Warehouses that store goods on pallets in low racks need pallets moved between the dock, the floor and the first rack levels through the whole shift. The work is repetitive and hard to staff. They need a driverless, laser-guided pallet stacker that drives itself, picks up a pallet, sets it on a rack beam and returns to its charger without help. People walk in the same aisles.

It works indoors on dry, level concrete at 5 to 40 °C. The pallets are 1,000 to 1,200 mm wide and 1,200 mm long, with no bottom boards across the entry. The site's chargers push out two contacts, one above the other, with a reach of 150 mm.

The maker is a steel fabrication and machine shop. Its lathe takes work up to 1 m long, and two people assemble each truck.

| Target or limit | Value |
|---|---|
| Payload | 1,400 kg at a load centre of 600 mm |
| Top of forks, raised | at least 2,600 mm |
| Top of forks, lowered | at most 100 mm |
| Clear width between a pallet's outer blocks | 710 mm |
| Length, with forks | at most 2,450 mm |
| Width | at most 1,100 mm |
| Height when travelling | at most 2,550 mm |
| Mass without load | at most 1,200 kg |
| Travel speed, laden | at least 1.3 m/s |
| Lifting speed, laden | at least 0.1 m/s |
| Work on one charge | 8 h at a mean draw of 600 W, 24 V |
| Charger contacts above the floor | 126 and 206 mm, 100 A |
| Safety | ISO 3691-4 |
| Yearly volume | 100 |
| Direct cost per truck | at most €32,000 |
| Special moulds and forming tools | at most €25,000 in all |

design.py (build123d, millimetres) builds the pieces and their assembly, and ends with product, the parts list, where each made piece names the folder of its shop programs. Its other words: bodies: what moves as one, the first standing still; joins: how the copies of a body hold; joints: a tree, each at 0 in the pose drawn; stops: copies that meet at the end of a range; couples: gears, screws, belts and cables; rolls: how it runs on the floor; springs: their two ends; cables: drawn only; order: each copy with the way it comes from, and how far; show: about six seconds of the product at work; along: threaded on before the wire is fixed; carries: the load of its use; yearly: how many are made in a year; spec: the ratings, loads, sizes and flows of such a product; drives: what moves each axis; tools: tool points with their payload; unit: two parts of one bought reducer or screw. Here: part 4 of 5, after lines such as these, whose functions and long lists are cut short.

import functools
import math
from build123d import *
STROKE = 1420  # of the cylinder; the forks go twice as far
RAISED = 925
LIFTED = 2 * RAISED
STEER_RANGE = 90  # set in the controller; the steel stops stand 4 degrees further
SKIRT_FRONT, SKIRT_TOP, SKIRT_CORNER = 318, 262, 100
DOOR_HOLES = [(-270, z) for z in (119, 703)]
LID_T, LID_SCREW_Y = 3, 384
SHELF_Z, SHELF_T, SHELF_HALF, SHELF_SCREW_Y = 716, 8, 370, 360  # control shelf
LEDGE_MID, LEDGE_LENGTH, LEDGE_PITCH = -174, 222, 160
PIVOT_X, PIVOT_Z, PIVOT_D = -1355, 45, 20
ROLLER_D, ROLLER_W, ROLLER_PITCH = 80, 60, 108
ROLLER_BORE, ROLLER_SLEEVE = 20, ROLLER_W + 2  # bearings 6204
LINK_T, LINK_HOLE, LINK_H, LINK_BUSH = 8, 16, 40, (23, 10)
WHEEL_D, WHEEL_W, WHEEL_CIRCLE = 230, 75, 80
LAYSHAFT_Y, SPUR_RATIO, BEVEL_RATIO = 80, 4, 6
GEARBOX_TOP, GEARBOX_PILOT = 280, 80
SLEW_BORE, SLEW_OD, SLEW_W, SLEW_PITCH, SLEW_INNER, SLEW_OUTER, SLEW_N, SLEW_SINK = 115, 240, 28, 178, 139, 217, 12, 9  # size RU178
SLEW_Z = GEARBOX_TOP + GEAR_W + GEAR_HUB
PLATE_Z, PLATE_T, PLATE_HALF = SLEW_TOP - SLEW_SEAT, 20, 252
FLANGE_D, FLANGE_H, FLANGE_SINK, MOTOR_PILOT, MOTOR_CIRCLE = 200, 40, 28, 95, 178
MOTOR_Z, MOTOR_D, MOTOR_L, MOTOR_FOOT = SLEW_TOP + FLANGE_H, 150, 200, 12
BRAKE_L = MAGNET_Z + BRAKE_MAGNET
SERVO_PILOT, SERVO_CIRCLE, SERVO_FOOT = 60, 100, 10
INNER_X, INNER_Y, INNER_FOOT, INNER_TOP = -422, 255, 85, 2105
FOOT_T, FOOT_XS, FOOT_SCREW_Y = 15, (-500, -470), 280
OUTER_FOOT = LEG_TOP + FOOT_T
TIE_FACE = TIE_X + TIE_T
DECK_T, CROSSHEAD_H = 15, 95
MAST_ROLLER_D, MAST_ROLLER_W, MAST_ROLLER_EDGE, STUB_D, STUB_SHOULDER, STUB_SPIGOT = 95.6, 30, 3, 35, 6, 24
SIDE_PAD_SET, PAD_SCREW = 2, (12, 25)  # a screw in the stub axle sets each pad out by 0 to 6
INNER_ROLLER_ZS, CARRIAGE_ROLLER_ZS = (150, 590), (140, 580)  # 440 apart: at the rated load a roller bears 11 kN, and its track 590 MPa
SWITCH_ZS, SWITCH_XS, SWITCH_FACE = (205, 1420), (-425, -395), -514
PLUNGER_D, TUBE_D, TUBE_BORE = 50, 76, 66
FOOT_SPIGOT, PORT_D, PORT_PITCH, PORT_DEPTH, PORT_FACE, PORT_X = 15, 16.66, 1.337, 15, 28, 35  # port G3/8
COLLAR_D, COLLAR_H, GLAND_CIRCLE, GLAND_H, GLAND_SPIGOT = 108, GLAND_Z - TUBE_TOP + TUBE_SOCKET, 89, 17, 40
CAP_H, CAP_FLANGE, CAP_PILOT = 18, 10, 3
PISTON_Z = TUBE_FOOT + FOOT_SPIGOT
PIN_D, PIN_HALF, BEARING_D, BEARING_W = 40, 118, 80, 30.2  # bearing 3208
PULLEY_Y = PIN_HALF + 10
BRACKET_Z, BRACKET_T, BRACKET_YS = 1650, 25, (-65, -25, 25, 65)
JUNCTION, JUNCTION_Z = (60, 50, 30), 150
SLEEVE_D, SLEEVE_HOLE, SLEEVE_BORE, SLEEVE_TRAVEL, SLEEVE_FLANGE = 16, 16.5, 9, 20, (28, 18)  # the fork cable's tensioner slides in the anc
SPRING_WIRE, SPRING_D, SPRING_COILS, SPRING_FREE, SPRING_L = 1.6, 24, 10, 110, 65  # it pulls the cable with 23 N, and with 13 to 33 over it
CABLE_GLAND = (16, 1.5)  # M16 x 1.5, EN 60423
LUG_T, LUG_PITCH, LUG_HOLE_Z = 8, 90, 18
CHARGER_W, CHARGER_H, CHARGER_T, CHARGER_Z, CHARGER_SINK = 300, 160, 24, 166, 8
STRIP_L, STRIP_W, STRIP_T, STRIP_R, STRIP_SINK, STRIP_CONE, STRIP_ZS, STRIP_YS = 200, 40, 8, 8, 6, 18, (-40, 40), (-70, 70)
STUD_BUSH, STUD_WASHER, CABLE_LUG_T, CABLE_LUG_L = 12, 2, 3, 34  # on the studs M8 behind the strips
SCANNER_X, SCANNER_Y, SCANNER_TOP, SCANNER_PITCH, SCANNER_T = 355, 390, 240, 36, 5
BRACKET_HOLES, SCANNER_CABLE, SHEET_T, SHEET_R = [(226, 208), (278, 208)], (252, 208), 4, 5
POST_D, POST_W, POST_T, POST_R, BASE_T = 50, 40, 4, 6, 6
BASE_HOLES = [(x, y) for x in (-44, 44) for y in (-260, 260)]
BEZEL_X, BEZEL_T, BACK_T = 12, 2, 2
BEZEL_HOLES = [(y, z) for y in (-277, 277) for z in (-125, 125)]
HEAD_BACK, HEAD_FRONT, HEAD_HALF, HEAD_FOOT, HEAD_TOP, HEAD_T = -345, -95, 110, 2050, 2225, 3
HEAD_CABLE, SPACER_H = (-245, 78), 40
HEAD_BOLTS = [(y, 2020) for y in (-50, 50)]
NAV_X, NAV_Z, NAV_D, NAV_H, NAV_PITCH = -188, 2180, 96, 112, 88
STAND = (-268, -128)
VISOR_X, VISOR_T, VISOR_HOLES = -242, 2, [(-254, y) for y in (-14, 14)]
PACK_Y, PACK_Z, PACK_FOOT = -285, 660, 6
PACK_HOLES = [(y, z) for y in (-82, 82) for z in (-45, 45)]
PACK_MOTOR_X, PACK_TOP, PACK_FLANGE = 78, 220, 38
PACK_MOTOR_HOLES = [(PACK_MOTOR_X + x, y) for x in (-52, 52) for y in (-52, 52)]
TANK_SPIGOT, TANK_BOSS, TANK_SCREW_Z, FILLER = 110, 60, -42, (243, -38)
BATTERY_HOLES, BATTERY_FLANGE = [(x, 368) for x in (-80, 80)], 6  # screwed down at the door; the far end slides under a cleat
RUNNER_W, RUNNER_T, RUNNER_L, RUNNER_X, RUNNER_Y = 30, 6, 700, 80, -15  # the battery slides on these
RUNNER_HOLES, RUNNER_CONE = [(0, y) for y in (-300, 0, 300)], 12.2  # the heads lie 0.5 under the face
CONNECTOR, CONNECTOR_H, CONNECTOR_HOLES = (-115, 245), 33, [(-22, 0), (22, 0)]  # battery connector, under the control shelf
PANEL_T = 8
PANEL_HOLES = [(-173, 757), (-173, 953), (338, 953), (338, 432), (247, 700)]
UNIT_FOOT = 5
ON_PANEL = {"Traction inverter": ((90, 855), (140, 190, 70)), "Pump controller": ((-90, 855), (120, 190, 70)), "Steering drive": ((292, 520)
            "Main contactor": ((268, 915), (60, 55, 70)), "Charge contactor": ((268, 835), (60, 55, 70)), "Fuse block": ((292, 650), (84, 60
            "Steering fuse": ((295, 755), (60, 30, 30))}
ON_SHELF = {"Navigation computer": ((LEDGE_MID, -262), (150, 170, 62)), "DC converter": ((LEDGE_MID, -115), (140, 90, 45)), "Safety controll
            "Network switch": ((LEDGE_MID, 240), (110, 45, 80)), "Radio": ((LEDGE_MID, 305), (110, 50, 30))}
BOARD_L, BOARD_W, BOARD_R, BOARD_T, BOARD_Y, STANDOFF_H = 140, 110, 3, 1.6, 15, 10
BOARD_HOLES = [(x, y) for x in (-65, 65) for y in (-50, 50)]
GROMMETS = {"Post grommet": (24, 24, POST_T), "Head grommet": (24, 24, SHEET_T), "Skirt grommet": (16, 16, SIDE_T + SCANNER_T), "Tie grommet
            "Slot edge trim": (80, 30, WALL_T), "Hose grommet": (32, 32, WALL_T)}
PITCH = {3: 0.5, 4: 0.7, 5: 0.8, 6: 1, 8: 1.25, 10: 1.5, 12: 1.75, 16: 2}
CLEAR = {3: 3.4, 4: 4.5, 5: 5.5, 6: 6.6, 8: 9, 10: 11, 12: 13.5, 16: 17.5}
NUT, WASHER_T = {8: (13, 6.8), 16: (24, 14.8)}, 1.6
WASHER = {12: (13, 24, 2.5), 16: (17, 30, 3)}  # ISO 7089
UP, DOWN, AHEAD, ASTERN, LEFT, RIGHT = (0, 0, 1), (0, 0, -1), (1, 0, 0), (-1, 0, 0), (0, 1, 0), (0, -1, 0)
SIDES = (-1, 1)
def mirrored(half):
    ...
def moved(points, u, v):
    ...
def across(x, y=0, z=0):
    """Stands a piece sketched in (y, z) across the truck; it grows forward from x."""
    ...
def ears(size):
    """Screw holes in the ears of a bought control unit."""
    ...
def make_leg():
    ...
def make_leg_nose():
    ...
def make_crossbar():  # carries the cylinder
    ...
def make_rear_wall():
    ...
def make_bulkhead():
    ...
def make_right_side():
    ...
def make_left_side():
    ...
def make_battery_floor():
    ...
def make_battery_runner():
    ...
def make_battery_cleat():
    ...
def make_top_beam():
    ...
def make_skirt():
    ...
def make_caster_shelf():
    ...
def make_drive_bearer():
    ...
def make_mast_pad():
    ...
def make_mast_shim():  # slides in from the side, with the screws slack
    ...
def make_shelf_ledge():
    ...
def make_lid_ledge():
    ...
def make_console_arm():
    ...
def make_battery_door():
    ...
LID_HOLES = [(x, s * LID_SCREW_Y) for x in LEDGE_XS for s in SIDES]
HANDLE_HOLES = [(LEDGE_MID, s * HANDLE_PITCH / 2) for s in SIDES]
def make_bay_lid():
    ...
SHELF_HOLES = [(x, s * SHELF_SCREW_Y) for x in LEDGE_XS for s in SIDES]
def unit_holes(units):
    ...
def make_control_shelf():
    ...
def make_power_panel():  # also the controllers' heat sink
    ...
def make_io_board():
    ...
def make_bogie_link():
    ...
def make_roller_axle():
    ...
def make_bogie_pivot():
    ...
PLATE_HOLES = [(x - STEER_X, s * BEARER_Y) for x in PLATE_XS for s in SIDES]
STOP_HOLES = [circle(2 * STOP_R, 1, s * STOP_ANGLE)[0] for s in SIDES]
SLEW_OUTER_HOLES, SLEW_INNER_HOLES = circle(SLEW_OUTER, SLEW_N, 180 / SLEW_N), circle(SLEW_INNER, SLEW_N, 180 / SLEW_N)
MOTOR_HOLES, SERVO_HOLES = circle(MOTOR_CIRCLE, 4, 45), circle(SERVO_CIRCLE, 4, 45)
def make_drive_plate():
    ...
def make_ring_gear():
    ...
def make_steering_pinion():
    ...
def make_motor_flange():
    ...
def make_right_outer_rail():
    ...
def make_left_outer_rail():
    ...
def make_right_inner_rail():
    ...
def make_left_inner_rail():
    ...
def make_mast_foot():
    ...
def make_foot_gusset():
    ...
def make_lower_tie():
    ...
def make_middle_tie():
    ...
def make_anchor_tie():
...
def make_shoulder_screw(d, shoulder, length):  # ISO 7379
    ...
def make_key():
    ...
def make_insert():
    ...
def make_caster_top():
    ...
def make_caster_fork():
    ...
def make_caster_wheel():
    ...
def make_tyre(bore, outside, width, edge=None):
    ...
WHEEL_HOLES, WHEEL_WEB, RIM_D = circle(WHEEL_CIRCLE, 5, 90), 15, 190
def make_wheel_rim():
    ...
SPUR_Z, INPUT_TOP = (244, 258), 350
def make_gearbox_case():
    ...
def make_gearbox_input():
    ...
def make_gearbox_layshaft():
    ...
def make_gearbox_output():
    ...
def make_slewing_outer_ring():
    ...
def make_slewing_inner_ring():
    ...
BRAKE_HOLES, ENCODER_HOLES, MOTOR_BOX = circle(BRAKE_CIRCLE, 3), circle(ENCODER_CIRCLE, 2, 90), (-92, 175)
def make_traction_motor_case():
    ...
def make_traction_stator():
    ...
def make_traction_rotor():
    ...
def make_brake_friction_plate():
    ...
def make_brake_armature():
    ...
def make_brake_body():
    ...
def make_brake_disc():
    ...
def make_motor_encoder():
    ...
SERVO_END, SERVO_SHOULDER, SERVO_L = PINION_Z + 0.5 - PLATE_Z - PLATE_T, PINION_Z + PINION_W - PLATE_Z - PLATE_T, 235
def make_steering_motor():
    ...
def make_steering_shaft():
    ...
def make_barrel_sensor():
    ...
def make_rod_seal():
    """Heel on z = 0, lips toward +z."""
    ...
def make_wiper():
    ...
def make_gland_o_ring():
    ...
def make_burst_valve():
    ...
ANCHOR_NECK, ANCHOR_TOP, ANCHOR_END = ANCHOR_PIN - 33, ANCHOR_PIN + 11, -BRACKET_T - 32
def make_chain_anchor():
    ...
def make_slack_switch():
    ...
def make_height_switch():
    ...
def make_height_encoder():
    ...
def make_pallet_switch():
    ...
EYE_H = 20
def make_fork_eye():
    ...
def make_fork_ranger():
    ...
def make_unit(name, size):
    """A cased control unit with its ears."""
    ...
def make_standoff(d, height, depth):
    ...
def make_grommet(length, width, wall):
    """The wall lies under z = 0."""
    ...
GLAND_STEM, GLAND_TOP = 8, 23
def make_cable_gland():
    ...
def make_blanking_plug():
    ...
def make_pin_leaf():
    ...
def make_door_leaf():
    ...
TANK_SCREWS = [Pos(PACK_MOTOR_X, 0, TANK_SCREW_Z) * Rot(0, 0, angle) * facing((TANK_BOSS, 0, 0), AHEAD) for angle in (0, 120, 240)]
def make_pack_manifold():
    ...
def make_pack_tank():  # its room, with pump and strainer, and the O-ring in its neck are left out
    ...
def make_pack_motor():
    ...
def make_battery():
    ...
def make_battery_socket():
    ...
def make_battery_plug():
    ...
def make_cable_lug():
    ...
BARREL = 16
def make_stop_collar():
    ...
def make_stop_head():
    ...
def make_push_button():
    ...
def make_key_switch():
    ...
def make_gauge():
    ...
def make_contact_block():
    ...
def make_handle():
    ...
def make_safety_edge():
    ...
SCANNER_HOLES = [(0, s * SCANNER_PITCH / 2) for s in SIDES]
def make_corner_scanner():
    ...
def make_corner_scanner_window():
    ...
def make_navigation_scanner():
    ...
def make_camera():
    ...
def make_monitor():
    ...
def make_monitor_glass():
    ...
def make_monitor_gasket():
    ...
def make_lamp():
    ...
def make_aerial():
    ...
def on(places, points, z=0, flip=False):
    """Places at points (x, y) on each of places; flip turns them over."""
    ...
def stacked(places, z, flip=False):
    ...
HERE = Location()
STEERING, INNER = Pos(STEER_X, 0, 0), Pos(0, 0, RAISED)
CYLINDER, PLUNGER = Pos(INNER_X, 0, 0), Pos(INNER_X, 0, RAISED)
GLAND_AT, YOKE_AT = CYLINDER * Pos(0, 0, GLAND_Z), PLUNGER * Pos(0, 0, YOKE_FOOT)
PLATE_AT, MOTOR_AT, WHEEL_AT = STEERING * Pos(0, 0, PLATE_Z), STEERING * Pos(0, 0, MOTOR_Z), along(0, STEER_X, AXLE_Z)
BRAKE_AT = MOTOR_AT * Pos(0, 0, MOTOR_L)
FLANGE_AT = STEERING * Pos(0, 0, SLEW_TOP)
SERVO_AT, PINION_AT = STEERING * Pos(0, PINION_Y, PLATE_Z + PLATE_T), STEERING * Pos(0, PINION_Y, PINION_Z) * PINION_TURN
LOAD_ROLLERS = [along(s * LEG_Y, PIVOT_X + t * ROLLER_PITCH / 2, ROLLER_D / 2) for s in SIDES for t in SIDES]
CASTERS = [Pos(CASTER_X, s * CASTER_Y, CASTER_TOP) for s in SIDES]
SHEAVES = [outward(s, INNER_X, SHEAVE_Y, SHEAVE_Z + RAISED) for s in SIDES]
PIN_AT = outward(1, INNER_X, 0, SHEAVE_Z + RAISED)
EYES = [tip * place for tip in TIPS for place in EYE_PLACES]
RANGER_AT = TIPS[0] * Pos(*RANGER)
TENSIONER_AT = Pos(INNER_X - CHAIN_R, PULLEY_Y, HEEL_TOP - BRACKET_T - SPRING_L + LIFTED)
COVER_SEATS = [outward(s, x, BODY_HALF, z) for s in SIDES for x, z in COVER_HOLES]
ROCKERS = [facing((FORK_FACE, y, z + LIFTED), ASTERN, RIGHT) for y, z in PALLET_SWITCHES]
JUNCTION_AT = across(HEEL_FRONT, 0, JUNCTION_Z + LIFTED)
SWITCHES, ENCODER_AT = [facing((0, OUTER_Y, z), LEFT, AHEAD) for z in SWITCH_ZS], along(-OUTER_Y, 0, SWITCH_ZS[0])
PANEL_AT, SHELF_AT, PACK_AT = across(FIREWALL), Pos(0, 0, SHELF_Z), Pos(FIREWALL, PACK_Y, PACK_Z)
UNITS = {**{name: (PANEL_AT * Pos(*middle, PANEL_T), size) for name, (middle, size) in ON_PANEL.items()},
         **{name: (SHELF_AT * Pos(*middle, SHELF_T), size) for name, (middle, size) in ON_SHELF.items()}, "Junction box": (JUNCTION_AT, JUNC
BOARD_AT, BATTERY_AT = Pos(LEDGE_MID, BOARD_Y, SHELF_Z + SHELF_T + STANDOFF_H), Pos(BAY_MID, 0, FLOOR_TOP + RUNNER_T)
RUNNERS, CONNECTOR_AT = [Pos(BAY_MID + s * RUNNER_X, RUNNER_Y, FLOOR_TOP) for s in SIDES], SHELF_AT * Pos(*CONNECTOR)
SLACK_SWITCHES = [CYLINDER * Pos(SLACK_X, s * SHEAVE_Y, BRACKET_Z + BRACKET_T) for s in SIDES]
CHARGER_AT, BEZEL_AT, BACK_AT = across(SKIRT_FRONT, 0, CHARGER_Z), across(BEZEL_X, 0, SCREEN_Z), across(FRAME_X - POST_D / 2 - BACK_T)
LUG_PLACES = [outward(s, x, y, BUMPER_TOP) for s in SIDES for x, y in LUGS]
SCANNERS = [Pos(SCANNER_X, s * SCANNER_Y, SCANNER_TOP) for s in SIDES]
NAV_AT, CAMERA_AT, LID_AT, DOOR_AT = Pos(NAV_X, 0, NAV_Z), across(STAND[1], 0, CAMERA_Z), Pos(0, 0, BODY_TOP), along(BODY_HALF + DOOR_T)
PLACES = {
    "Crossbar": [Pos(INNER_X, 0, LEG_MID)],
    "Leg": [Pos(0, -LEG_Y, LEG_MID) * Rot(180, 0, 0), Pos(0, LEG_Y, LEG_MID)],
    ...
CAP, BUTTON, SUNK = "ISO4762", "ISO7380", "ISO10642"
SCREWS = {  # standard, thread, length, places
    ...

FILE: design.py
    "Slewing screw": (CAP, 8, 35, on(STEERING, SLEW_OUTER_HOLES, SLEW_Z + SLEW_SINK, True)),
    "Steering stop": (CAP, 10, 16, on(PLATE_AT, STOP_HOLES, 0, True)),
    "Gearbox screw": (CAP, 8, 90, on(FLANGE_AT, SLEW_INNER_HOLES, FLANGE_H - FLANGE_SINK)),
    "Wheel screw": (CAP, 12, 30, on(WHEEL_AT, WHEEL_HOLES)),
    "Motor screw": (CAP, 8, 25, on(MOTOR_AT, MOTOR_HOLES, MOTOR_FOOT)),
    "Brake screw": (CAP, 6, 70, on(BRAKE_AT, BRAKE_HOLES, BRAKE_L)),
    "Encoder screw": (CAP, 4, 10, on(BRAKE_AT, ENCODER_HOLES, BRAKE_L + 3)),
    "Steering motor screw": (CAP, 6, 25, on(SERVO_AT, SERVO_HOLES, SERVO_FOOT)),
    "Pinion screw": (CAP, 6, 16, stacked(PINION_AT, -2, True)),
    "Drive plate screw": (CAP, 12, 40, on(PLATE_AT, PLATE_HOLES, PLATE_T)),
    "Piston screw": (CAP, 16, 40, stacked(PLUNGER, PISTON_Z + PISTON_SINK, True)),
    "Gland screw": (CAP, 8, 45, on(GLAND_AT, GLAND_HOLES, GLAND_H + CAP_FLANGE)),
    "Yoke screw": (CAP, 12, 35, on(PLUNGER, YOKE_HOLES, INNER_TOP + DECK_T)),
    "Bracket screw": (CAP, 12, 35, stacked(PLACES["Bracket washer"], WASHER[12][2])),
    "Mast screw": (CAP, 16, 40, stacked(PLACES["Mast washer"], WASHER[16][2])),
    "Mast foot screw": (CAP, 16, 40, on(HERE, [(x, s * FOOT_SCREW_Y) for s in SIDES for x in FOOT_XS], OUTER_FOOT)),
    "Guard screw": (BUTTON, 6, 16, stacked(PLACES["Guard washer"], WASHER_T)),
    "Switch screw": (CAP, 5, 16, on([*SWITCHES, ENCODER_AT], [(x, 0) for x in SWITCH_XS], 8)),

    "Eye screw": (CAP, 4, 25, on(EYES, EYE_HOLES, -EYE_H, True) + on(RANGER_AT, RANGER_HOLES, -EYE_H, True)),
    "Rocker screw": (CAP, 5, 16, on(ROCKERS, switch_holes(0, 0), 5)),
    "Junction screw": (CAP, 5, 16, on(JUNCTION_AT, ears(JUNCTION), UNIT_FOOT)),
    "Pump motor screw": (CAP, 6, 20, on(PACK_AT, PACK_MOTOR_HOLES, PACK_FLANGE)),
    "Tank screw": (CAP, 6, 16, [PACK_AT * place for place in TANK_SCREWS]),
    "Pack screw": (CAP, 8, 16, on(PACK_AT * across(0), PACK_HOLES, PACK_FOOT)),
    "Battery screw": (CAP, 8, 16, on(BATTERY_AT, BATTERY_HOLES)),
    "Runner screw": (SUNK, 5, 12, on(RUNNERS, RUNNER_HOLES, RUNNER_T - 0.5)),
    "Socket screw": (CAP, 5, 40, on(CONNECTOR_AT, CONNECTOR_HOLES, -CONNECTOR_H, True)),
    "Slack switch screw": (CAP, 5, 35, on(SLACK_SWITCHES, SLACK_HOLES, -BRACKET_T, True)),
    "Panel unit screw": (CAP, 5, 12, on(PANEL_AT, unit_holes(ON_PANEL), PANEL_T + UNIT_FOOT)),
    "Panel screw": (CAP, 6, 16, on(PANEL_AT, PANEL_HOLES, PANEL_T)),
    "Shelf unit screw": (CAP, 5, 12, on(SHELF_AT, unit_holes(ON_SHELF), SHELF_T + UNIT_FOOT)),
    "Board screw": (CAP, 3, 6, on(BOARD_AT, BOARD_HOLES, BOARD_T)),
    "Shelf screw": (CAP, 6, 16, on(SHELF_AT, SHELF_HOLES, SHELF_T)),
    "Frame screw": (BUTTON, 8, 16, on(LID_AT, BASE_HOLES, BASE_T)),
    "Bezel screw": (BUTTON, 4, 10, on(BEZEL_AT, BEZEL_HOLES, BEZEL_T)),
    "Back screw": (BUTTON, 4, 6, on(BACK_AT, BACK_HOLES, 0, True)),
    "Head bolt": (CAP, 8, 16, on(across(TIE_FACE), HEAD_BOLTS, SHEET_T)),
    "Navigation screw": (CAP, 4, 12, on(NAV_AT, NAV_HOLES, 8)),
    "Camera screw": (CAP, 4, 8, on(across(STAND[1]), CAMERA_HOLES, 4)),
    "Head screw": (BUTTON, 4, 8, HEAD_SIDES),
    "Visor screw": (BUTTON, 4, 16, on(HERE, VISOR_HOLES, HEAD_TOP + VISOR_T)),
    "Bumper screw": (BUTTON, 8, 16, on(LUG_PLACES, [(s * LUG_PITCH / 2, LUG_HOLE_Z) for s in SIDES], LUG_T)),
    "Strip screw": (SUNK, 8, 60, on(CHARGER_AT, STRIP_HOLES, CHARGER_T - STRIP_SINK + STRIP_T)),
    "Charging plate screw": (CAP, 6, 25, stacked(PLACES["Charging plate washer"], WASHER_T)),
    "Scanner bracket screw": (BUTTON, 6, 12, on(across(SKIRT_FRONT), mirrored(BRACKET_HOLES), SCANNER_T)),
    "Scanner screw": (BUTTON, 4, 12, on(SCANNERS, SCANNER_HOLES, SCANNER_T)),
    "Cover screw": (BUTTON, 6, 20, COVER_SEATS),
    "Console screw": (BUTTON, 5, 12, CONSOLE_SCREWS),
    "Handle screw": (BUTTON, 6, 12, on(LID_AT, HANDLE_HOLES, 0, True)),
    "Lid screw": (BUTTON, 6, 12, on(LID_AT, LID_HOLES, LID_T)),
    "Door screw": (BUTTON, 6, 10, on(DOOR_AT, DOOR_HOLES, 0, True)),
}
PLACES.update({name: screw[3] for name, screw in SCREWS.items()})


def copies(name, piece):
    return [place * piece for place in PLACES[name]]


def screws(name):
    return copies(name, make_screw(*SCREWS[name][:3]))


def unit(name):
    return copies(name, make_unit(name, UNITS[name][1]))


if __name__ == "__main__":
    assembly = Compound(children=[
        *copies("Crossbar", make_crossbar()),  # Crossbar
        *copies("Leg", make_leg()),  # Leg
        *copies("Leg nose", make_leg_nose()),  # Leg nose
        *copies("Rear wall", make_rear_wall()),  # Rear wall
        *copies("Bulkhead", make_bulkhead()),  # Bulkhead
        *copies("Right side", make_right_side()),  # Right side
        *copies("Left side", make_left_side()),  # Left side
        *copies("Battery floor", make_battery_floor()),  # Battery floor
        *copies("Battery cleat", make_battery_cleat()),  # Battery cleat
        *copies("Top beam", make_top_beam()),  # Top beam
        *copies("Skirt", make_skirt()),  # Skirt
        *copies("Caster shelf", make_caster_shelf()),  # Caster shelf
        *copies("Drive bearer", make_drive_bearer()),  # Drive bearer
        *copies("Mast pad", make_mast_pad()),  # Mast pad
        *copies("Mast shim", make_mast_shim()),  # Mast shim
        *copies("Mast washer", make_ring(*WASHER[16])),  # Mast washer
        *copies("Shelf ledge", make_shelf_ledge()),  # Shelf ledge
        *copies("Lid ledge", make_lid_ledge()),  # Lid ledge
        *copies("Console arm", make_console_arm()),  # Console arm
        *copies("Bogie link", make_bogie_link()),  # Bogie link
        *copies("Link bush", make_ring(PIVOT_D + 0.05, *LINK_BUSH)),  # Link bush
        *copies("Axle set screw", make_set_screw(5, 10)),  # Axle set screw
        *copies("Roller axle", make_roller_axle()),  # Roller axle
        *copies("Load roller bearings", make_ring(ROLLER_BORE, 28.6, ROLLER_SLEEVE)),  # Load roller bearings
        *copies("Load roller hub", make_ring(28.8, 60, ROLLER_W)),  # Load roller hub
        *copies("Load roller tyre", make_tyre(60, ROLLER_D, ROLLER_W)),  # Load roller tyre
        *copies("Bogie pivot", make_bogie_pivot()),  # Bogie pivot
        *copies("Pivot set screw", make_set_screw(5, 20)),  # Pivot set screw
        *copies("Caster top", make_caster_top()),  # Caster top
        *copies("Caster fork", make_caster_fork()),  # Caster fork
        *copies("Caster wheel", make_caster_wheel()),  # Caster wheel
        *copies("Drive plate", make_drive_plate()),  # Drive plate
        *copies("Slewing outer ring", make_slewing_outer_ring()),  # Slewing outer ring
        *copies("Slewing inner ring", make_slewing_inner_ring()),  # Slewing inner ring
        *copies("Ring gear", make_ring_gear()),  # Ring gear
        *copies("Steering stop pin", make_dowel()),  # Steering stop pin
        *copies("Motor flange", make_motor_flange()),  # Motor flange
        *copies("Gearbox case", make_gearbox_case()),  # Gearbox case
        *copies("Gearbox input", make_gearbox_input()),  # Gearbox input
        *copies("Gearbox layshaft", make_gearbox_layshaft()),  # Gearbox layshaft
        *copies("Gearbox output", make_gearbox_output()),  # Gearbox output
        *copies("Drive wheel rim", make_wheel_rim()),  # Drive wheel rim
        *copies("Drive tyre", make_tyre(RIM_D, WHEEL_D, WHEEL_W)),  # Drive tyre
        *copies("Traction motor case", make_traction_motor_case()),  # Traction motor case
        *copies("Traction stator", make_traction_stator()),  # Traction stator
        *copies("Traction rotor", make_traction_rotor()),  # Traction rotor
        *copies("Brake body", make_brake_body()),  # Brake body
        *copies("Brake disc", make_brake_disc()),  # Brake disc
        *copies("Brake friction plate", make_brake_friction_plate()),  # Brake friction plate
        *copies("Brake armature", make_brake_armature()),  # Brake armature
        *copies("Traction encoder", make_motor_encoder()),  # Traction encoder
        *copies("Steering motor", make_steering_motor()),  # Steering motor
        *copies("Steering shaft", make_steering_shaft()),  # Steering shaft
        *copies("Pinion key", make_key()),  # Pinion key
        *copies("Steering pinion", make_steering_pinion()),  # Steering pinion
        *copies("Pinion washer", make_ring(CLEAR[6], 28, 2)),  # Pinion washer
        *copies("Home switch", make_barrel_sensor()),  # Home switch
        *copies("Top switch", make_barrel_sensor()),  # Top switch
        *copies("Docking eye", make_barrel_sensor()),  # Docking eye
        *copies("Sensor nut", make_nut(12, 18, 6)),  # Sensor nut
        *copies("Right outer rail", make_right_outer_rail()),  # Right outer rail
        *copies("Left outer rail", make_left_outer_rail()),  # Left outer rail
        *copies("Mast foot", make_mast_foot()),  # Mast foot
        *copies("Foot gusset", make_foot_gusset()),  # Foot gusset
        *copies("Lower tie", make_lower_tie()),  # Lower tie
        *copies("Middle tie", make_middle_tie()),  # Middle tie
        *copies("Anchor tie", make_anchor_tie()),  # Anchor tie
        *copies("Top tie", make_top_tie()),  # Top tie
        *copies("Mast guard", make_mast_guard()),  # Mast guard
        *copies("Right inner rail", make_right_inner_rail()),  # Right inner rail
        *copies("Left inner rail", make_left_inner_rail()),  # Left inner rail
        *copies("Inner tie", make_inner_tie()),  # Inner tie
        *copies("Crosshead", make_crosshead()),  # Crosshead
        *copies("Crosshead deck", make_crosshead_deck()),  # Crosshead deck
        *copies("Stub axle", make_stub_axle()),  # Stub axle
        *copies("Mast roller race", make_ring(STUB_D, 52, MAST_ROLLER_W)),  # Mast roller race
        *copies("Mast roller", make_tyre(52.2, MAST_ROLLER_D, MAST_ROLLER_W, MAST_ROLLER_EDGE)),  # Mast roller
        *copies("Roller circlip", make_circlip(33, 41, 1.5)),  # Roller circlip
        *copies("Side pad", make_side_pad()),  # Side pad
        *copies("Pad screw", make_set_screw(*PAD_SCREW)),  # Pad screw
        *copies("Anchor bracket", make_anchor_bracket()),  # Anchor bracket
        *copies("Bracket washer", make_ring(*WASHER[12])),  # Bracket washer
        *copies("Cylinder set screw", make_set_screw(8, 12)),  # Cylinder set screw
        *copies("Slack-chain switch", make_slack_switch()),  # Slack-chain switch
        *copies("Cylinder foot", make_cylinder_foot()),  # Cylinder foot
        *copies("Cylinder tube", make_cylinder_tube()),  # Cylinder tube
        *copies("Cylinder collar", make_cylinder_collar()),  # Cylinder collar
        *copies("Gland", make_gland()),  # Gland
        *copies("Guide bush", make_ring(PLUNGER_D + 0.08, 55, GLAND_SPIGOT)),  # Guide bush
        *copies("Rod seal", make_rod_seal()),  # Rod seal
        *copies("Gland cap", make_gland_cap()),  # Gland cap
        *copies("Wiper", make_wiper()),  # Wiper
        *copies("Gland O-ring", make_gland_o_ring()),  # Gland O-ring
        *copies("Bleed screw", make_bleed_screw()),  # Bleed screw
        *copies("Burst valve", make_burst_valve()),  # Burst valve
        *copies("Plunger", make_plunger()),  # Plunger
        *copies("Piston", make_piston()),  # Piston
        *copies("Yoke", make_yoke()),  # Yoke
        *copies("Yoke set screw", make_set_screw(8, 12)),  # Yoke set screw
        *copies("Chain keeper", make_chain_keeper()),  # Chain keeper
        *copies("Sheave pin", make_sheave_pin()),  # Sheave pin
        *copies("Sheave spacer", make_sheave_spacer()),  # Sheave spacer
        *copies("Sheave bearing inner ring", make_ring(PIN_D, 58, BEARING_W)),  # Sheave bearing inner ring
        *copies("Sheave bearing outer ring", make_ring(58.2, BEARING_D, BEARING_W)),  # Sheave bearing outer ring
        *copies("Sheave", make_sheave()),  # Sheave
        *copies("Sheave circlip", make_circlip(72, 83.5, 2.5)),  # Sheave circlip
        *copies("Pin circlip", make_circlip(37.5, 46.5, 1.75)),  # Pin circlip
        *copies("Cable pulley", make_cable_pulley()),  # Cable pulley
        *copies("Pulley screw", make_shoulder_screw(10, 12, 20)),  # Pulley screw
        *copies("Chain anchor", make_chain_anchor()),  # Chain anchor
        *copies("Anchor nut", make_nut(16, *NUT[16])),  # Anchor nut
        *copies("Heel plate", make_heel_plate()),  # Heel plate
        *copies("Carriage cheek", make_carriage_cheek()),  # Carriage cheek
        *copies("Backrest bar", make_backrest_bar()),  # Backrest bar
        *copies("Anchor bar", make_anchor_bar()),  # Anchor bar
        *copies("Tensioner sleeve", make_tensioner_sleeve()),  # Tensioner sleeve
        *copies("Tensioner spring", make_tensioner_spring()),  # Tensioner spring
        *copies("Tensioner circlip", make_circlip(15.2, 22, 1)),  # Tensioner circlip
        *copies("Cable gland", make_cable_gland()),  # Cable gland
        *copies("Wire lug", make_wire_lug()),  # Wire lug
        *copies("Fork", make_fork()),  # Fork
        *copies("Fork spine", make_fork_spine()),  # Fork spine
        *copies("Tip plate", make_tip_plate()),  # Tip plate
        *copies("Tip band", make_tip_band()),  # Tip band
        *copies("Fork eye", make_fork_eye()),  # Fork eye
        *copies("Fork ranger", make_fork_ranger()),  # Fork ranger
        *copies("Pallet switch", make_pallet_switch()),  # Pallet switch
        *copies("Height switch", make_height_switch()),  # Height switch
        *copies("Height encoder", make_height_encoder()),  # Height encoder
        *copies("Pack manifold", make_pack_manifold()),  # Pack manifold
        *copies("Pack tank", make_pack_tank()),  # Pack tank
        *copies("Pump motor", make_pack_motor()),  # Pump motor
        *copies("Battery", make_battery()),  # Battery
        *copies("Battery runner", make_battery_runner()),  # Battery runner
        *copies("Battery socket", make_battery_socket()),  # Battery socket
        *copies("Battery plug", make_battery_plug()),  # Battery plug
        *copies("Power panel", make_power_panel()),  # Power panel
        *copies("Control shelf", make_control_shelf()),  # Control shelf
        *unit("Traction inverter"),  # Traction inverter
        *unit("Pump controller"),  # Pump controller
        *unit("Steering drive"),  # Steering drive
        *unit("Main contactor"),  # Main contactor
        *unit("Charge contactor"),  # Charge contactor
        *unit("Fuse block"),  # Fuse block
        *unit("Steering fuse"),  # Steering fuse
        *unit("Navigation computer"),  # Navigation computer
        *unit("DC converter"),  # DC converter
        *unit("Safety controller"),  # Safety controller
        *unit("Network switch"),  # Network switch
        *unit("Radio"),  # Radio
        *unit("Junction box"),  # Junction box
        *copies("Board standoff", make_standoff(3, STANDOFF_H, 7)),  # Board standoff
        *copies("IO board", make_io_board()),  # IO board
        *copies("Frame base", make_frame_base()),  # Frame base
        *copies("Right post", make_right_post()),  # Right post
        *copies("Left post", make_left_post()),  # Left post
        *copies("Frame top", make_frame_top()),  # Frame top
        *copies("Frame bar", make_frame_bar()),  # Frame bar
        *copies("Bezel", make_bezel()),  # Bezel
        *copies("Monitor", make_monitor()),  # Monitor
        *copies("Monitor glass", make_monitor_glass()),  # Monitor glass
        *copies("Monitor gasket", make_monitor_gasket()),  # Monitor gasket
        *copies("Screen back", make_screen_back()),  # Screen back
        *copies("Amber lamp", make_lamp()),  # Amber lamp
        *copies("Aerial", make_aerial()),  # Aerial
        *copies("Head base", make_head_base()),  # Head base
        *copies("Scanner stand", make_scanner_stand()),  # Scanner stand
        *copies("Head lug", make_head_lug()),  # Head lug
        *copies("Head standoff", make_standoff(4, SPACER_H, 12)),  # Head standoff
        *copies("Navigation scanner", make_navigation_scanner()),  # Navigation scanner
        *copies("Navigation scanner window", make_ring(40, NAV_D - 6, 46)),  # Navigation scanner window
        *copies("Depth camera", make_camera()),  # Depth camera
        *copies("Head shell", make_head_shell()),  # Head shell
        *copies("Scanner visor", make_scanner_visor()),  # Scanner visor
        *copies("Bumper deck", make_bumper_deck()),  # Bumper deck
        *copies("Bumper band", make_bumper_band()),  # Bumper band
        *copies("Bumper lug", make_bumper_lug()),  # Bumper lug
        *copies("Safety edge", make_safety_edge()),  # Safety edge
        *copies("Charging plate", make_charging_plate()),  # Charging plate
        *copies("Charging strip", make_charging_strip()),  # Charging strip
        *copies("Stud bush", make_ring(8.4, 24, STUD_BUSH)),  # Stud bush
        *copies("Stud washer", make_ring(8.4, 18, STUD_WASHER)),  # Stud washer
        *copies("Strip nut", make_nut(8, *NUT[8])),  # Strip nut
        *copies("Cable lug", make_cable_lug()),  # Cable lug
        *copies("Right scanner bracket", make_right_scanner_bracket()),  # Right scanner bracket
        *copies("Left scanner bracket", make_left_scanner_bracket()),  # Left scanner bracket
        *copies("Corner safety scanner", make_corner_scanner()),  # Corner safety scanner
        *copies("Corner scanner window", make_corner_scanner_window()),  # Corner scanner window
        *copies("Cover", make_cover()),  # Cover
        *copies("Cover block", make_cover_block()),  # Cover block
        *copies("Cover insert", make_insert()),  # Cover insert
        *copies("Console", make_console()),  # Console
        *copies("Stop button", make_stop_collar()),  # Stop button
        *copies("Stop button head", make_stop_head()),  # Stop button head
        *copies("Push button", make_push_button()),  # Push button
        *copies("Key switch", make_key_switch()),  # Key switch
        *copies("Battery gauge", make_gauge()),  # Battery gauge
        *copies("Contact block", make_contact_block()),  # Contact block
        *copies("Bay lid", make_bay_lid()),  # Bay lid
        *copies("Lid handle", make_handle()),  # Lid handle
        *copies("Battery door", make_battery_door()),  # Battery door
        *copies("Hinge pin leaf", make_pin_leaf()),  # Hinge pin leaf
        *copies("Hinge door leaf", make_door_leaf()),  # Hinge door leaf
        *copies("Blanking plug", make_blanking_plug()),  # Blanking plug
        *copies("Guard washer", make_ring(6.4, 18, WASHER_T)),  # Guard washer
        *copies("Charging plate washer", make_ring(6.4, 12, WASHER_T)),  # Charging plate washer
        *copies("Post grommet", make_grommet(*GROMMETS["Post grommet"])),  # Post grommet
        *copies("Head grommet", make_grommet(*GROMMETS["Head grommet"])),  # Head grommet
        *copies("Skirt grommet", make_grommet(*GROMMETS["Skirt grommet"])),  # Skirt grommet
        *copies("Tie grommet", make_grommet(*GROMMETS["Tie grommet"])),  # Tie grommet
        *copies("Window edge trim", make_grommet(*GROMMETS["Window edge trim"])),  # Window edge trim
        *copies("Slot edge trim", make_grommet(*GROMMETS["Slot edge trim"])),  # Slot edge trim
        *copies("Hose grommet", make_grommet(*GROMMETS["Hose grommet"])),  # Hose grommet
        *screws("Caster screw"),  # Caster screw
        *screws("Slewing screw"),  # Slewing screw
        *screws("Steering stop"),  # Steering stop
        *screws("Gearbox screw"),  # Gearbox screw
        *screws("Wheel screw"),  # Wheel screw
        *screws("Motor screw"),  # Motor screw
        *screws("Brake screw"),  # Brake screw
        *screws("Encoder screw"),  # Encoder screw
        *screws("Steering motor screw"),  # Steering motor screw
        *screws("Pinion screw"),  # Pinion screw
        *screws("Drive plate screw"),  # Drive plate screw
        *screws("Piston screw"),  # Piston screw
        *screws("Gland screw"),  # Gland screw
        *screws("Yoke screw"),  # Yoke screw
        *screws("Bracket screw"),  # Bracket screw
        *screws("Mast screw"),  # Mast screw
        *screws("Mast foot screw"),  # Mast foot screw
        *screws("Guard screw"),  # Guard screw
        *screws("Switch screw"),  # Switch screw
        *screws("Eye screw"),  # Eye screw
        *screws("Rocker screw"),  # Rocker screw
        *screws("Junction screw"),  # Junction screw
        *screws("Pump motor screw"),  # Pump motor screw
        *screws("Tank screw"),  # Tank screw
        *screws("Pack screw"),  # Pack screw
        *screws("Battery screw"),  # Battery screw
        *screws("Runner screw"),  # Runner screw
        *screws("Socket screw"),  # Socket screw
        *screws("Slack switch screw"),  # Slack switch screw
        *screws("Panel unit screw"),  # Panel unit screw
        *screws("Panel screw"),  # Panel screw
        *screws("Shelf unit screw"),  # Shelf unit screw
        *screws("Board screw"),  # Board screw
        *screws("Shelf screw"),  # Shelf screw
        *screws("Frame screw"),  # Frame screw
        *screws("Bezel screw"),  # Bezel screw
        *screws("Back screw"),  # Back screw
        *screws("Head bolt"),  # Head bolt
        *screws("Navigation screw"),  # Navigation screw
        *screws("Camera screw"),  # Camera screw
        *screws("Head screw"),  # Head screw
        *screws("Visor screw"),  # Visor screw
        *screws("Bumper screw"),  # Bumper screw
        *screws("Strip screw"),  # Strip screw
        *screws("Charging plate screw"),  # Charging plate screw
        *screws("Scanner bracket screw"),  # Scanner bracket screw
        *screws("Scanner screw"),  # Scanner screw
        *screws("Cover screw"),  # Cover screw
        *screws("Console screw"),  # Console screw
        *screws("Handle screw"),  # Handle screw
        *screws("Lid screw"),  # Lid screw
        *screws("Door screw"),  # Door screw
    ])

# ---- Pieces
BLACK, WHITE = "#18191c paint", "white paint"
S235, S355, ALLOY = "mild steel S235", "structural steel S355", "alloy steel 42CrMo4"
MADE = [  # material, finish, pieces
    (S235, BLACK, ["Bulkhead", "Right side", "Left side", "Battery floor", "Battery cleat", "Top beam", "Skirt", "Caster shelf", "Drive bearer", "Mast pad", "Shelf ledge", "Lid ledge", "Console arm", "Bay lid",
                   "Battery door", "Bumper deck", "Bumper band", "Bumper lug", "Head base", "Head lug", "Scanner stand", "Scanner visor", "Tip band", "Wire lug"]),
    (S355, BLACK, ["Crossbar", "Leg", "Leg nose", "Drive plate", "Right outer rail", "Left outer rail", "Mast foot", "Foot gusset", "Lower tie", "Middle tie", "Anchor tie", "Top tie", "Right inner rail",
                   "Left inner rail", "Inner tie", "Crosshead", "Crosshead deck", "Stub axle", "Anchor bracket", "Cylinder foot", "Cylinder tube", "Cylinder collar", "Yoke", "Heel plate", "Carriage cheek",
                   "Backrest bar", "Anchor bar", "Fork", "Fork spine", "Tip plate", "Rear wall", "Right scanner bracket", "Left scanner bracket"]),
    (S355, WHITE, ["Frame base"]),
    (S235, WHITE, ["Right post", "Left post", "Frame top", "Frame bar", "Bezel", "Screen back"]),
    (S355, "blackened steel", ["Bogie link", "Motor flange", "Gland", "Gland cap", "Sheave spacer", "Chain keeper"]),
    (ALLOY, "blackened steel", ["Roller axle", "Bogie pivot", "Ring gear", "Steering pinion", "Sheave pin", "Sheave"]),
    ("hardened shaft steel", "chrome", ["Plunger"]),  # sold ground and hard chromed
    ("cast iron", "cast iron", ["Piston"]),
    ("aluminium 5052-H32", "aluminium", ["Power panel", "Control shelf"]),
    ("acetal (POM)", "black plastic", ["Cable pulley", "Battery runner"]),
    ("phosphor bronze", "bronze", ["Side pad"]),
    ("PC", "clear", ["Mast guard"]),
    ("ABS", "#f4f4f0 plastic", ["Cover", "Cover block", "Head shell"]),
    ("ABS", "#1d1e22 plastic", ["Console"]),
    ("phenolic laminate", "#2fae66 plastic", ["Charging plate"]),
    ("copper", "copper", ["Charging strip"]),
    ("FR4", "green", ["IO board"]),
    (S235, "blackened steel", ["Mast shim"]),
    ("acetal (POM)", "black plastic", ["Tensioner sleeve"]),
    ("stainless steel 304", "stainless steel", ["Tensioner spring"]),
]


def point(place, *local):
    return [round(v, 3) for v in (place * Pos(*local or (0, 0, 0))).position]


def thread(d, points, z0, z1, male=False, pitch=None):
    return [{"male": male, "d": d, "pitch": pitch or PITCH[d], "from": [x, y, z0], "to": [x, y, z1]} for x, y in points]


def bought(name, finish, grams, material="steel", threads=None, **more):
    return {"bought": name, "material": material, "finish": finish, "grams": grams, **({"threads": threads} if threads else {}), **more}


MIDDLE = [(0, 0)]
LOAD_ROLLER = "polyurethane load roller 80 x 60 with two sealed ball bearings 6204, 550 kg"
CASTER = "sprung swivel castor, 100 x 40 polyurethane, 350 kg"
SLEWING = "sealed slewing bearing 115 x 240 x 28, crossed rollers, static 135 kN, 12 holes a ring"
GEARBOX = "upright wheel gearbox 24:1, spur and spiral bevel, taper rollers, oil bath with lip seals, 500 N m"  # the brake puts 16 x 24 / 0.91 = 422 N m on it
WHEEL = "polyurethane drive wheel 230 x 75, 1000 kg"
MOTOR = "AC induction traction motor 24 V 1.5 kW, 3000 rpm, 4.8 N m, thermistor"
BRAKE = "spring-applied brake 16 N m, 24 V, bore 20, 128 x 57.4, with steel friction plate and hand release, air gap 0.2"
SERVO = "steering servo motor 24 V 400 W, 3000 rpm, absolute encoder, planetary gearbox 35:1, 40 N m"
MAST_ROLLER = "sealed mast roller bearing 35 x 95.6 x 30, static 45 kN"
SHEAVE_BEARING = "double-row ball bearing 3208-2RS, 40 x 80 x 30.2"
PACK = "hydraulic power pack 24 V 2.2 kW, 6.5 l/min, 7.5 l steel tank with filler and breather on top, check valve, relief valve 190 bar, proportional lowering valve, hand lowering valve, pressure transmitter"
BATTERY_CONNECTOR = "keyed two-pole battery connector 250 A, with grip"
DOOR_HINGE = "lift-off butt hinge 100 x 77, steel, cranked for a 3 mm door, to weld on"
MONITOR, NAVIGATION = "open-frame touch monitor 21.5 inch, 24 V 25 W", "navigation laser scanner 360 degrees, 24 V 10 W, Ethernet"
SCANNER, STOP = "safety laser scanner 270 degrees, switched fields, 24 V 5 W", "emergency stop button 22 mm, 40 mm head, twist release"
PROXIMITY, FINE = "inductive proximity switch M12 x 1, range 6 mm, 24 V", thread(12, MIDDLE, 0, 45, True, 1)
BARREL_THREAD, STEM = thread(22, MIDDLE, -BARREL, 0, True, 1.5), thread(12, MIDDLE, -8, 0, True, 1)
BOUGHT = {
    "Load roller bearings": bought(LOAD_ROLLER, "steel", 190),
    "Load roller hub": bought(LOAD_ROLLER, "steel", 770),
    "Load roller tyre": bought(LOAD_ROLLER, "#4a3a1c rubber", 155, "polyurethane"),
    "Caster top": bought(CASTER, "zinc steel", 1100),
    "Caster fork": bought(CASTER, "zinc steel", 1900),
    "Caster wheel": bought(CASTER, "#b8541c rubber", 1100, "polyurethane on cast iron"),
    "Slewing outer ring": bought(SLEWING, "ground steel", 3970, "bearing steel"),
    "Slewing inner ring": bought(SLEWING, "ground steel", 2830, "bearing steel"),
    "Steering stop pin": bought("hardened dowel pin 12 m6 x 45, steel, ISO 8734", "ground steel", 40),
    "Gearbox case": bought(GEARBOX, "dark grey paint", 12500, "cast iron", thread(8, SLEW_INNER_HOLES, GEARBOX_TOP, GEARBOX_TOP - 17)),
    "Gearbox input": bought(GEARBOX, "steel", 550),
    "Gearbox layshaft": bought(GEARBOX, "steel", 1600),
    "Gearbox output": bought(GEARBOX, "steel", 3400, threads=thread(12, WHEEL_HOLES, -WHEEL_WEB, -30)),
    "Drive wheel rim": bought(WHEEL, "dark grey paint", 7000, "cast iron"),
    "Drive tyre": bought(WHEEL, "#b8541c rubber", 1200, "polyurethane"),
    "Traction motor case": bought(MOTOR, "aluminium", 4200, "aluminium", thread(6, BRAKE_HOLES, MOTOR_L, MOTOR_L - 15)),
    "Traction stator": bought(MOTOR, "copper", 9000, "electrical steel and copper"),
    "Traction rotor": bought(MOTOR, "steel", 5000),
    "Brake body": bought(BRAKE, "zinc steel", 1870, threads=thread(4, ENCODER_HOLES, BRAKE_L, BRAKE_L - 10)),
    "Brake friction plate": bought(BRAKE, "ground steel", 700),
    "Brake armature": bought(BRAKE, "ground steel", 620),
    "Brake disc": bought(BRAKE, "black", 255),
    "Traction encoder": bought("hollow-shaft incremental encoder, two safe channels, 1024 lines, 24 V", "black plastic", 250, "aluminium"),
    "Steering motor": bought(SERVO, "black paint", 4200, "aluminium"),
    "Steering shaft": bought(SERVO, "steel", 300, threads=thread(6, MIDDLE, SERVO_END, SERVO_END + 16)),
    "Pinion key": bought("parallel key DIN6885 A 6 x 6 x 25, steel C45", "steel", 7),
    "Pinion washer": bought("large washer 6.6 x 28 x 2", "zinc steel", 9),
    "Home switch": bought(PROXIMITY, "nickel", 30, "brass", FINE),
    "Top switch": bought(PROXIMITY, "nickel", 30, "brass", FINE),
    "Docking eye": bought("photoelectric docking sensor M12 x 1, 24 V", "#a0282c plastic", 30, "brass", FINE),
    "Sensor nut": {"bought": "ISO4035 M12x1"},
    "Mast roller race": bought(MAST_ROLLER, "steel", 270, "bearing steel"),
    "Mast roller": bought(MAST_ROLLER, "steel", 1150, "bearing steel"),
    "Roller circlip": bought("shaft circlip DIN 471 35 x 1.5, groove 33 x 1.6", "blackened steel", 5, "spring steel", flexible=True),
    "Guide bush": bought("wrapped composite bush 50 x 55 x 40", "bronze", 125),
    "Rod seal": bought("hydraulic rod seal 50 x 60 x 7, polyurethane u-cup, 400 bar", "blue", 6, "polyurethane 93 shore a"),
    "Wiper": bought("rod wiper seal 50 x 60 x 7/10", "black rubber", 8, "rubber NBR"),
    "Gland O-ring": bought("O-ring 61 x 3, NBR 90", "black rubber", 2, "rubber NBR"),
    "Burst valve": bought("hose burst valve G3/8, 350 bar", "zinc steel", 70, threads=thread(PORT_D, MIDDLE, -12, 0, True, PORT_PITCH)),
    "Bleed screw": bought("bleed screw M5 with cone seat", "zinc steel", 3, threads=thread(5, MIDDLE, -7, 2, True)),
    "Yoke set screw": {"bought": "ISO4026 M8x12 with nylon patch"},
    "Cylinder set screw": {"bought": "ISO4026 M8x12 with nylon patch"},
    "Pivot set screw": {"bought": "ISO4026 M5x20 with nylon patch"},
    "Axle set screw": {"bought": "ISO4026 M5x10 with nylon patch"},
    "Pad screw": {"bought": "ISO4026 M12x25 with nylon patch"},
    "Link bush": bought("wrapped composite bush 20 x 23 x 10", "bronze", 8),
    "Slack-chain switch": bought("limit switch with sprung roller lever, positive opening, 24 V", "dark grey paint", 140, "zinc", thread(5, SLACK_HOLES, 0, 12)),
    "Sheave bearing inner ring": bought(SHEAVE_BEARING, "steel", 250, "bearing steel"),
    "Sheave bearing outer ring": bought(SHEAVE_BEARING, "steel", 340, "bearing steel"),

    "Sheave circlip": bought("bore circlip DIN 472 80 x 2.5, groove 83.5 x 2.65", "blackened steel", 22, "spring steel", flexible=True),
    "Pin circlip": bought("shaft circlip DIN 471 40 x 1.75, groove 37.5 x 1.85", "blackened steel", 7, "spring steel", flexible=True),
    "Pulley screw": bought("shoulder screw ISO 7379 12 x 20, M10", "blackened steel", 38, threads=thread(10, MIDDLE, -16, 0, True)),
    "Chain anchor": bought("anchor bolt M16 for leaf chain BL534, 77 kN", "zinc steel", 300, threads=thread(16, MIDDLE, ANCHOR_END, ANCHOR_NECK, True)),
    "Anchor nut": {"bought": "ISO4032 M16"},
    "Mast washer": {"bought": "ISO7089 M16"},
    "Bracket washer": {"bought": "ISO7089 M12"},
    "Tensioner circlip": bought("shaft circlip DIN 471 16 x 1, groove 15.2 x 1.1", "blackened steel", 1, "spring steel", flexible=True),
    "Cable gland": bought("cable gland M16 x 1.5 with strain relief, for cables of 4.5 to 10", "nickel", 20, "brass", thread(CABLE_GLAND[0], MIDDLE, -GLAND_STEM, 0, True, CABLE_GLAND[1])),
    "Fork eye": bought("photoelectric obstacle sensor with test input, range 250, 24 V", "blue plastic", 20, "PBT"),
    "Fork ranger": bought("laser distance sensor, 24 V", "blue plastic", 50, "PBT"),
    "Pallet switch": bought("pallet switch: sprung rocker with proximity sensor, 24 V", "black paint", 350),
    "Height switch": bought("inductive safety switch 40 x 40, two channels, 24 V", "black plastic", 150, "PBT"),
    "Height encoder": bought("draw-wire absolute encoder, 3 m, CAN, 24 V", "black paint", 550, "aluminium"),
    "Pack manifold": bought(PACK, "aluminium", 5500, "aluminium", thread(6, PACK_MOTOR_HOLES, 30, 14)
                            + [{"male": False, "d": 6, "pitch": PITCH[6], "from": point(at, 0, 0, TANK_SPIGOT / 2 - TANK_BOSS), "to": point(at, 0, 0, -20)} for at in TANK_SCREWS]),
    "Pack tank": bought(PACK, "black paint", 9500),  # with pump and oil
    "Pump motor": bought(PACK, "black paint", 10500),
    "Battery": bought("lithium iron phosphate battery 24 V 210 Ah, steel case, with fuse, protection and thermistors", "dark blue paint", 90000),
    "Battery socket": bought(BATTERY_CONNECTOR, "grey plastic", 170, "PC"),
    "Battery plug": bought(BATTERY_CONNECTOR, "red plastic", 170, "PC"),
    "Traction inverter": bought("AC traction inverter 24 V 200 A, CAN, key input with precharge, safe torque off", "#30343a plastic", 2000, "aluminium"),
    "Pump controller": bought("pump motor controller 24 V 200 A, CAN, key input with precharge, driver for the lowering valve, safe torque off for both", "#30343a plastic", 1700, "aluminium"),
    "Steering drive": bought("servo drive 24 V 60 A, CAN, key input with precharge, safe torque off, safe position output", "#30343a plastic", 500, "aluminium"),
    "Main contactor": bought("main contactor 24 V 250 A, with mirror contact", "black plastic", 650),
    "Charge contactor": bought("charge contactor 24 V 150 A", "black plastic", 650),
    "Fuse block": bought("fuse block with fuses of 200 A, 150 A, 40 A and 10 A", "red plastic", 250, "PBT"),
    "Steering fuse": bought("fuse holder with a bolt-down fuse of 60 A", "red plastic", 60, "PBT"),
    "Navigation computer": bought("fanless navigation computer 24 V 40 W, CAN, Ethernet", "aluminium", 2000, "aluminium"),
    "DC converter": bought("isolated DC converter 24 V to 24 V, 350 W", "aluminium", 900, "aluminium"),
    "Safety controller": bought("safety controller 24 V, two channels, speed monitor, 2 A brake output, Ethernet, with sounder", "yellow plastic", 500, "PC"),
    "Network switch": bought("Ethernet switch 24 V, 5 ports, powered", "dark grey paint", 350),
    "Radio": bought("wireless client, 24 V, outside aerial", "dark grey paint", 300),
    "Junction box": bought("sensor junction box, 10 ports, CAN, 24 V", "black plastic", 150, "PBT"),
    "Board standoff": bought("hexagon standoff M3 x 10, male and female", "brass", 2, "brass", thread(3, MIDDLE, -6, 0, True) + thread(3, MIDDLE, STANDOFF_H, 3)),
    "Monitor": bought(MONITOR, "dark grey paint", 4200, threads=thread(4, BEZEL_HOLES, 0, -8)),
    "Monitor glass": bought(MONITOR, "#7f9fca paint", 680, "glass"),
    "Monitor gasket": bought(MONITOR, "black", 2, "foam"),
    "Head standoff": bought("hexagon standoff M4 x 40, male and female", "zinc steel", 13, threads=thread(4, MIDDLE, -6, 0, True) + thread(4, MIDDLE, SPACER_H, SPACER_H - 12)),
    "Amber lamp": bought("amber LED warning lamp 24 V 3 W, stem M12 x 1", "#e08a12 plastic", 110, "PC", STEM),
    "Aerial": bought("rod aerial 2.4 and 5 GHz on a base, stem M12 x 1", "white plastic", 90, "ABS", STEM),
    "Navigation scanner": bought(NAVIGATION, "black paint", 750, "aluminium"),
    "Navigation scanner window": bought(NAVIGATION, "#7a1420 plastic", 60, "PC"),
    "Depth camera": bought("depth camera, 24 V 4 W, Ethernet", "black plastic", 120, "aluminium"),
    "Safety edge": bought("safety contact edge 50 x 35, hollow rubber, two channels", "black rubber", 2400, "rubber EPDM"),
    "Strip nut": {"bought": "ISO4032 M8 brass", "finish": "brass"},
    "Stud bush": bought("insulating spacer 8.4 x 24 x 12", "black plastic", 7, "PBT-GF30 V0"),
    "Stud washer": bought("conical spring washer DIN 6796 8.4 x 18 x 2, drawn flat", "zinc steel", 3, "spring steel"),
    "Cable lug": bought("tubular cable lug 25 mm2, M8", "tin", 12, "copper"),
    "Corner safety scanner": bought(SCANNER, "#1d2738 paint", 220, "aluminium", thread(4, SCANNER_HOLES, 0, -8)),
    "Corner scanner window": bought(SCANNER, "#39424e plastic", 40, "PC"),
    "Cover insert": {"bought": "INSERT M6x12"},
    "Stop button": bought(STOP, "black plastic", 14, "PA6", BARREL_THREAD),
    "Stop button head": bought(STOP, "red plastic", 14, "PA6"),
    "Push button": bought("push button 22 mm, flush, lit, 24 V", "steel", 20, "PA6", BARREL_THREAD),
    "Key switch": bought("panel key switch 22 mm, 2 positions", "steel", 45, "zinc", BARREL_THREAD),
    "Battery gauge": bought("battery gauge 24 V for a 22 mm hole", "dark grey plastic", 30, "PC", BARREL_THREAD),
    "Contact block": bought("contact block with fixing ring for 22 mm buttons, 2 contacts", "grey plastic", 32, "PA6", thread(22, MIDDLE, 0, -14, pitch=1.5)),
    "Lid handle": bought("bow handle, centres 110, M6", "black paint", 60, "aluminium", thread(6, moved(HANDLE_HOLES, -LEDGE_MID, 0), 0, 12)),
    "Hinge pin leaf": bought(DOOR_HINGE, BLACK, 165),
    "Hinge door leaf": bought(DOOR_HINGE, BLACK, 135),
    "Blanking plug": bought("blind rubber grommet for a hole of 22.5 in a wall of 8", "dark grey rubber", 6, "rubber EPDM"),
    "Guard washer": bought("large washer ISO 7093 6.4 x 18 x 1.6", "zinc steel", 3),
    "Charging plate washer": {"bought": "ISO7089 M6"},
    **{name: bought(f"rubber grommet for a hole of {length} x {width} in a wall of {wall}", "black rubber", length // 5, "rubber EPDM") for name, (length, width, wall) in GROMMETS.items()},
    **{name: {"bought": f"{standard} M{d}x{length}" + (" brass" if name == "Strip screw" else " with nylon patch")} for name, (standard, d, length, _) in SCREWS.items()},
}
BOUGHT["Strip screw"]["finish"] = "brass"
for name in ("Console screw", "Lid screw", "Door screw", "Visor screw", "Yoke screw", "Mast screw", "Mast washer", "Mast foot screw", "Anchor nut", "Cover screw"):
    BOUGHT[name]["finish"] = "blackened steel"


def every(*names):
    return [f"{name}-{k + 1}" for name in names for k in range(len(PLACES[name]))]


def nth(name, *numbers):
    return [f"{name}-{k}" for k in numbers]


def axis_of(place):
    return [round(v, 6) for v in Plane(place).z_dir]


# ---- Bodies and joints
SIDE_NAMES = ("right", "left")
BODIES = {
    "chassis": ["Bulkhead-1"],
    "steering head": every("Slewing inner ring", "Ring gear", "Steering stop pin", "Motor flange", "Gearbox screw", "Gearbox case", "Traction motor case", "Traction stator", "Motor screw", "Brake body",
                           "Brake friction plate", "Brake armature", "Brake screw", "Traction encoder", "Encoder screw"),
    "drive wheel": every("Gearbox output", "Drive wheel rim", "Drive tyre", "Wheel screw"),
    "layshaft": every("Gearbox layshaft"),
    "traction rotor": every("Gearbox input", "Traction rotor", "Brake disc"),
    "steering pinion": every("Steering shaft", "Pinion key", "Steering pinion", "Pinion washer", "Pinion screw"),
    "inner mast": every("Right inner rail", "Left inner rail", "Inner tie", "Crosshead", "Crosshead deck", "Plunger", "Piston", "Piston screw", "Yoke", "Yoke screw", "Yoke set screw", "Chain keeper", "Sheave pin",
                        "Sheave spacer", "Sheave bearing inner ring", "Pin circlip", "Pulley screw") + [c for name in ("Stub axle", "Mast roller race", "Roller circlip", "Side pad", "Pad screw") for c in every(name)[:4]],
    "carriage": every("Heel plate", "Carriage cheek", "Backrest bar", "Anchor bar", "Wire lug", "Fork", "Fork spine", "Tip plate", "Tip band", "Fork eye", "Fork ranger", "Eye screw", "Pallet switch",
                      "Rocker screw", "Junction box", "Junction screw", "Tensioner spring") + [c for name in ("Stub axle", "Mast roller race", "Roller circlip", "Side pad", "Pad screw") for c in every(name)[4:]]
                + every("Chain anchor")[2:] + every("Anchor nut")[6:],
    "cable pulley": every("Cable pulley"),
    "cable tensioner": every("Tensioner sleeve", "Tensioner circlip") + nth("Cable gland", 2),
    **{f"mast roller {k}": nth("Mast roller", k) for k in range(1, 9)},
    **{f"load roller {k}": [f"Load roller hub-{k}", f"Load roller tyre-{k}"] for k in range(1, 5)},
}


def hinge(name, on_body, place, moves=None, **more):
    return {"name": name, "type": "hinge", "on": on_body, "moves": moves or name, "at": point(place), "axis": [abs(v) for v in axis_of(place)], **more}


JOINTS = [
    hinge("steering", "chassis", STEERING * Pos(0, 0, SLEW_Z + SLEW_W / 2), "steering head", range=[-STEER_RANGE, STEER_RANGE]),
    hinge("traction", "steering head", WHEEL_AT, "drive wheel"),
    {"name": "mast", "type": "slide", "on": "chassis", "moves": "inner mast", "at": point(GLAND_AT), "axis": UP, "range": [-RAISED, STROKE - RAISED]},
    {"name": "forks", "type": "slide", "on": "inner mast", "moves": "carriage", "at": [INNER_X, 0, LIFTED + sum(CARRIAGE_ROLLER_ZS) / 2], "axis": UP, "range": [-RAISED, STROKE - RAISED]},
    hinge("layshaft", "steering head", STEERING * Pos(0, LAYSHAFT_Y, SPUR_Z[0])),
    hinge("traction rotor", "steering head", MOTOR_AT),
    hinge("steering pinion", "chassis", SERVO_AT),
    hinge("cable pulley", "inner mast", PIN_AT * Pos(0, 0, PULLEY_Y)),
    {"name": "cable tensioner", "type": "slide", "on": "carriage", "moves": "cable tensioner", "at": point(TENSIONER_AT, 0, 0, SPRING_L + BRACKET_T / 2), "axis": UP,
     "range": [-SLEEVE_TRAVEL, SLEEVE_TRAVEL], "holds_by": "load"},  # the fork cable holds it up against its spring
    *[hinge(f"mast roller {k}", "inner mast" if k < 5 else "carriage", at) for k, at in enumerate(PLACES["Mast roller"], 1)],
]
for k, side in enumerate(SIDE_NAMES):
    BODIES[f"{side} sheave"] = [f"{name}-{k + 1}" for name in ("Sheave", "Sheave bearing outer ring", "Sheave circlip")]
    BODIES[f"{side} bogie"] = [c for name in ("Bogie link", "Link bush", "Roller axle", "Load roller bearings") for c in nth(name, 2 * k + 1, 2 * k + 2)] + every("Axle set screw")[4 * k:4 * k + 4]
    BODIES[f"{side} caster"], BODIES[f"{side} caster wheel"] = nth("Caster fork", k + 1), nth("Caster wheel", k + 1)
    # A bogie has no stop of its own: the floor holds it level, and it rocks over joints in the floor
    JOINTS += [hinge(f"{side} sheave", "inner mast", SHEAVES[k]), hinge(f"{side} bogie", "chassis", PLACES["Bogie pivot"][k], range=[-4, 4], holds_by="load"),
               *[hinge(f"load roller {n + 1}", f"{side} bogie", LOAD_ROLLERS[n]) for n in (2 * k, 2 * k + 1)],
               hinge(f"{side} caster", "chassis", CASTERS[k]), hinge(f"{side} caster wheel", f"{side} caster", PLACES["Caster wheel"][k])]


def joined(how, first, *others):
    """first, or each of a list, to each of the others."""
    return [[a, b, how] for a in ([first] if isinstance(first, str) else first) for b in others]


def paired(how, firsts, seconds):
    return [[a, b, how] for a, b in zip(firsts, seconds, strict=True)]


def twice(name):
    return [c for c in every(name) for _ in range(2)]


OUTER_RAILS, INNER_RAILS, BAY_SIDES, POSTS = (every(f"Right {name}", f"Left {name}") for name in ("outer rail", "inner rail", "side", "post"))
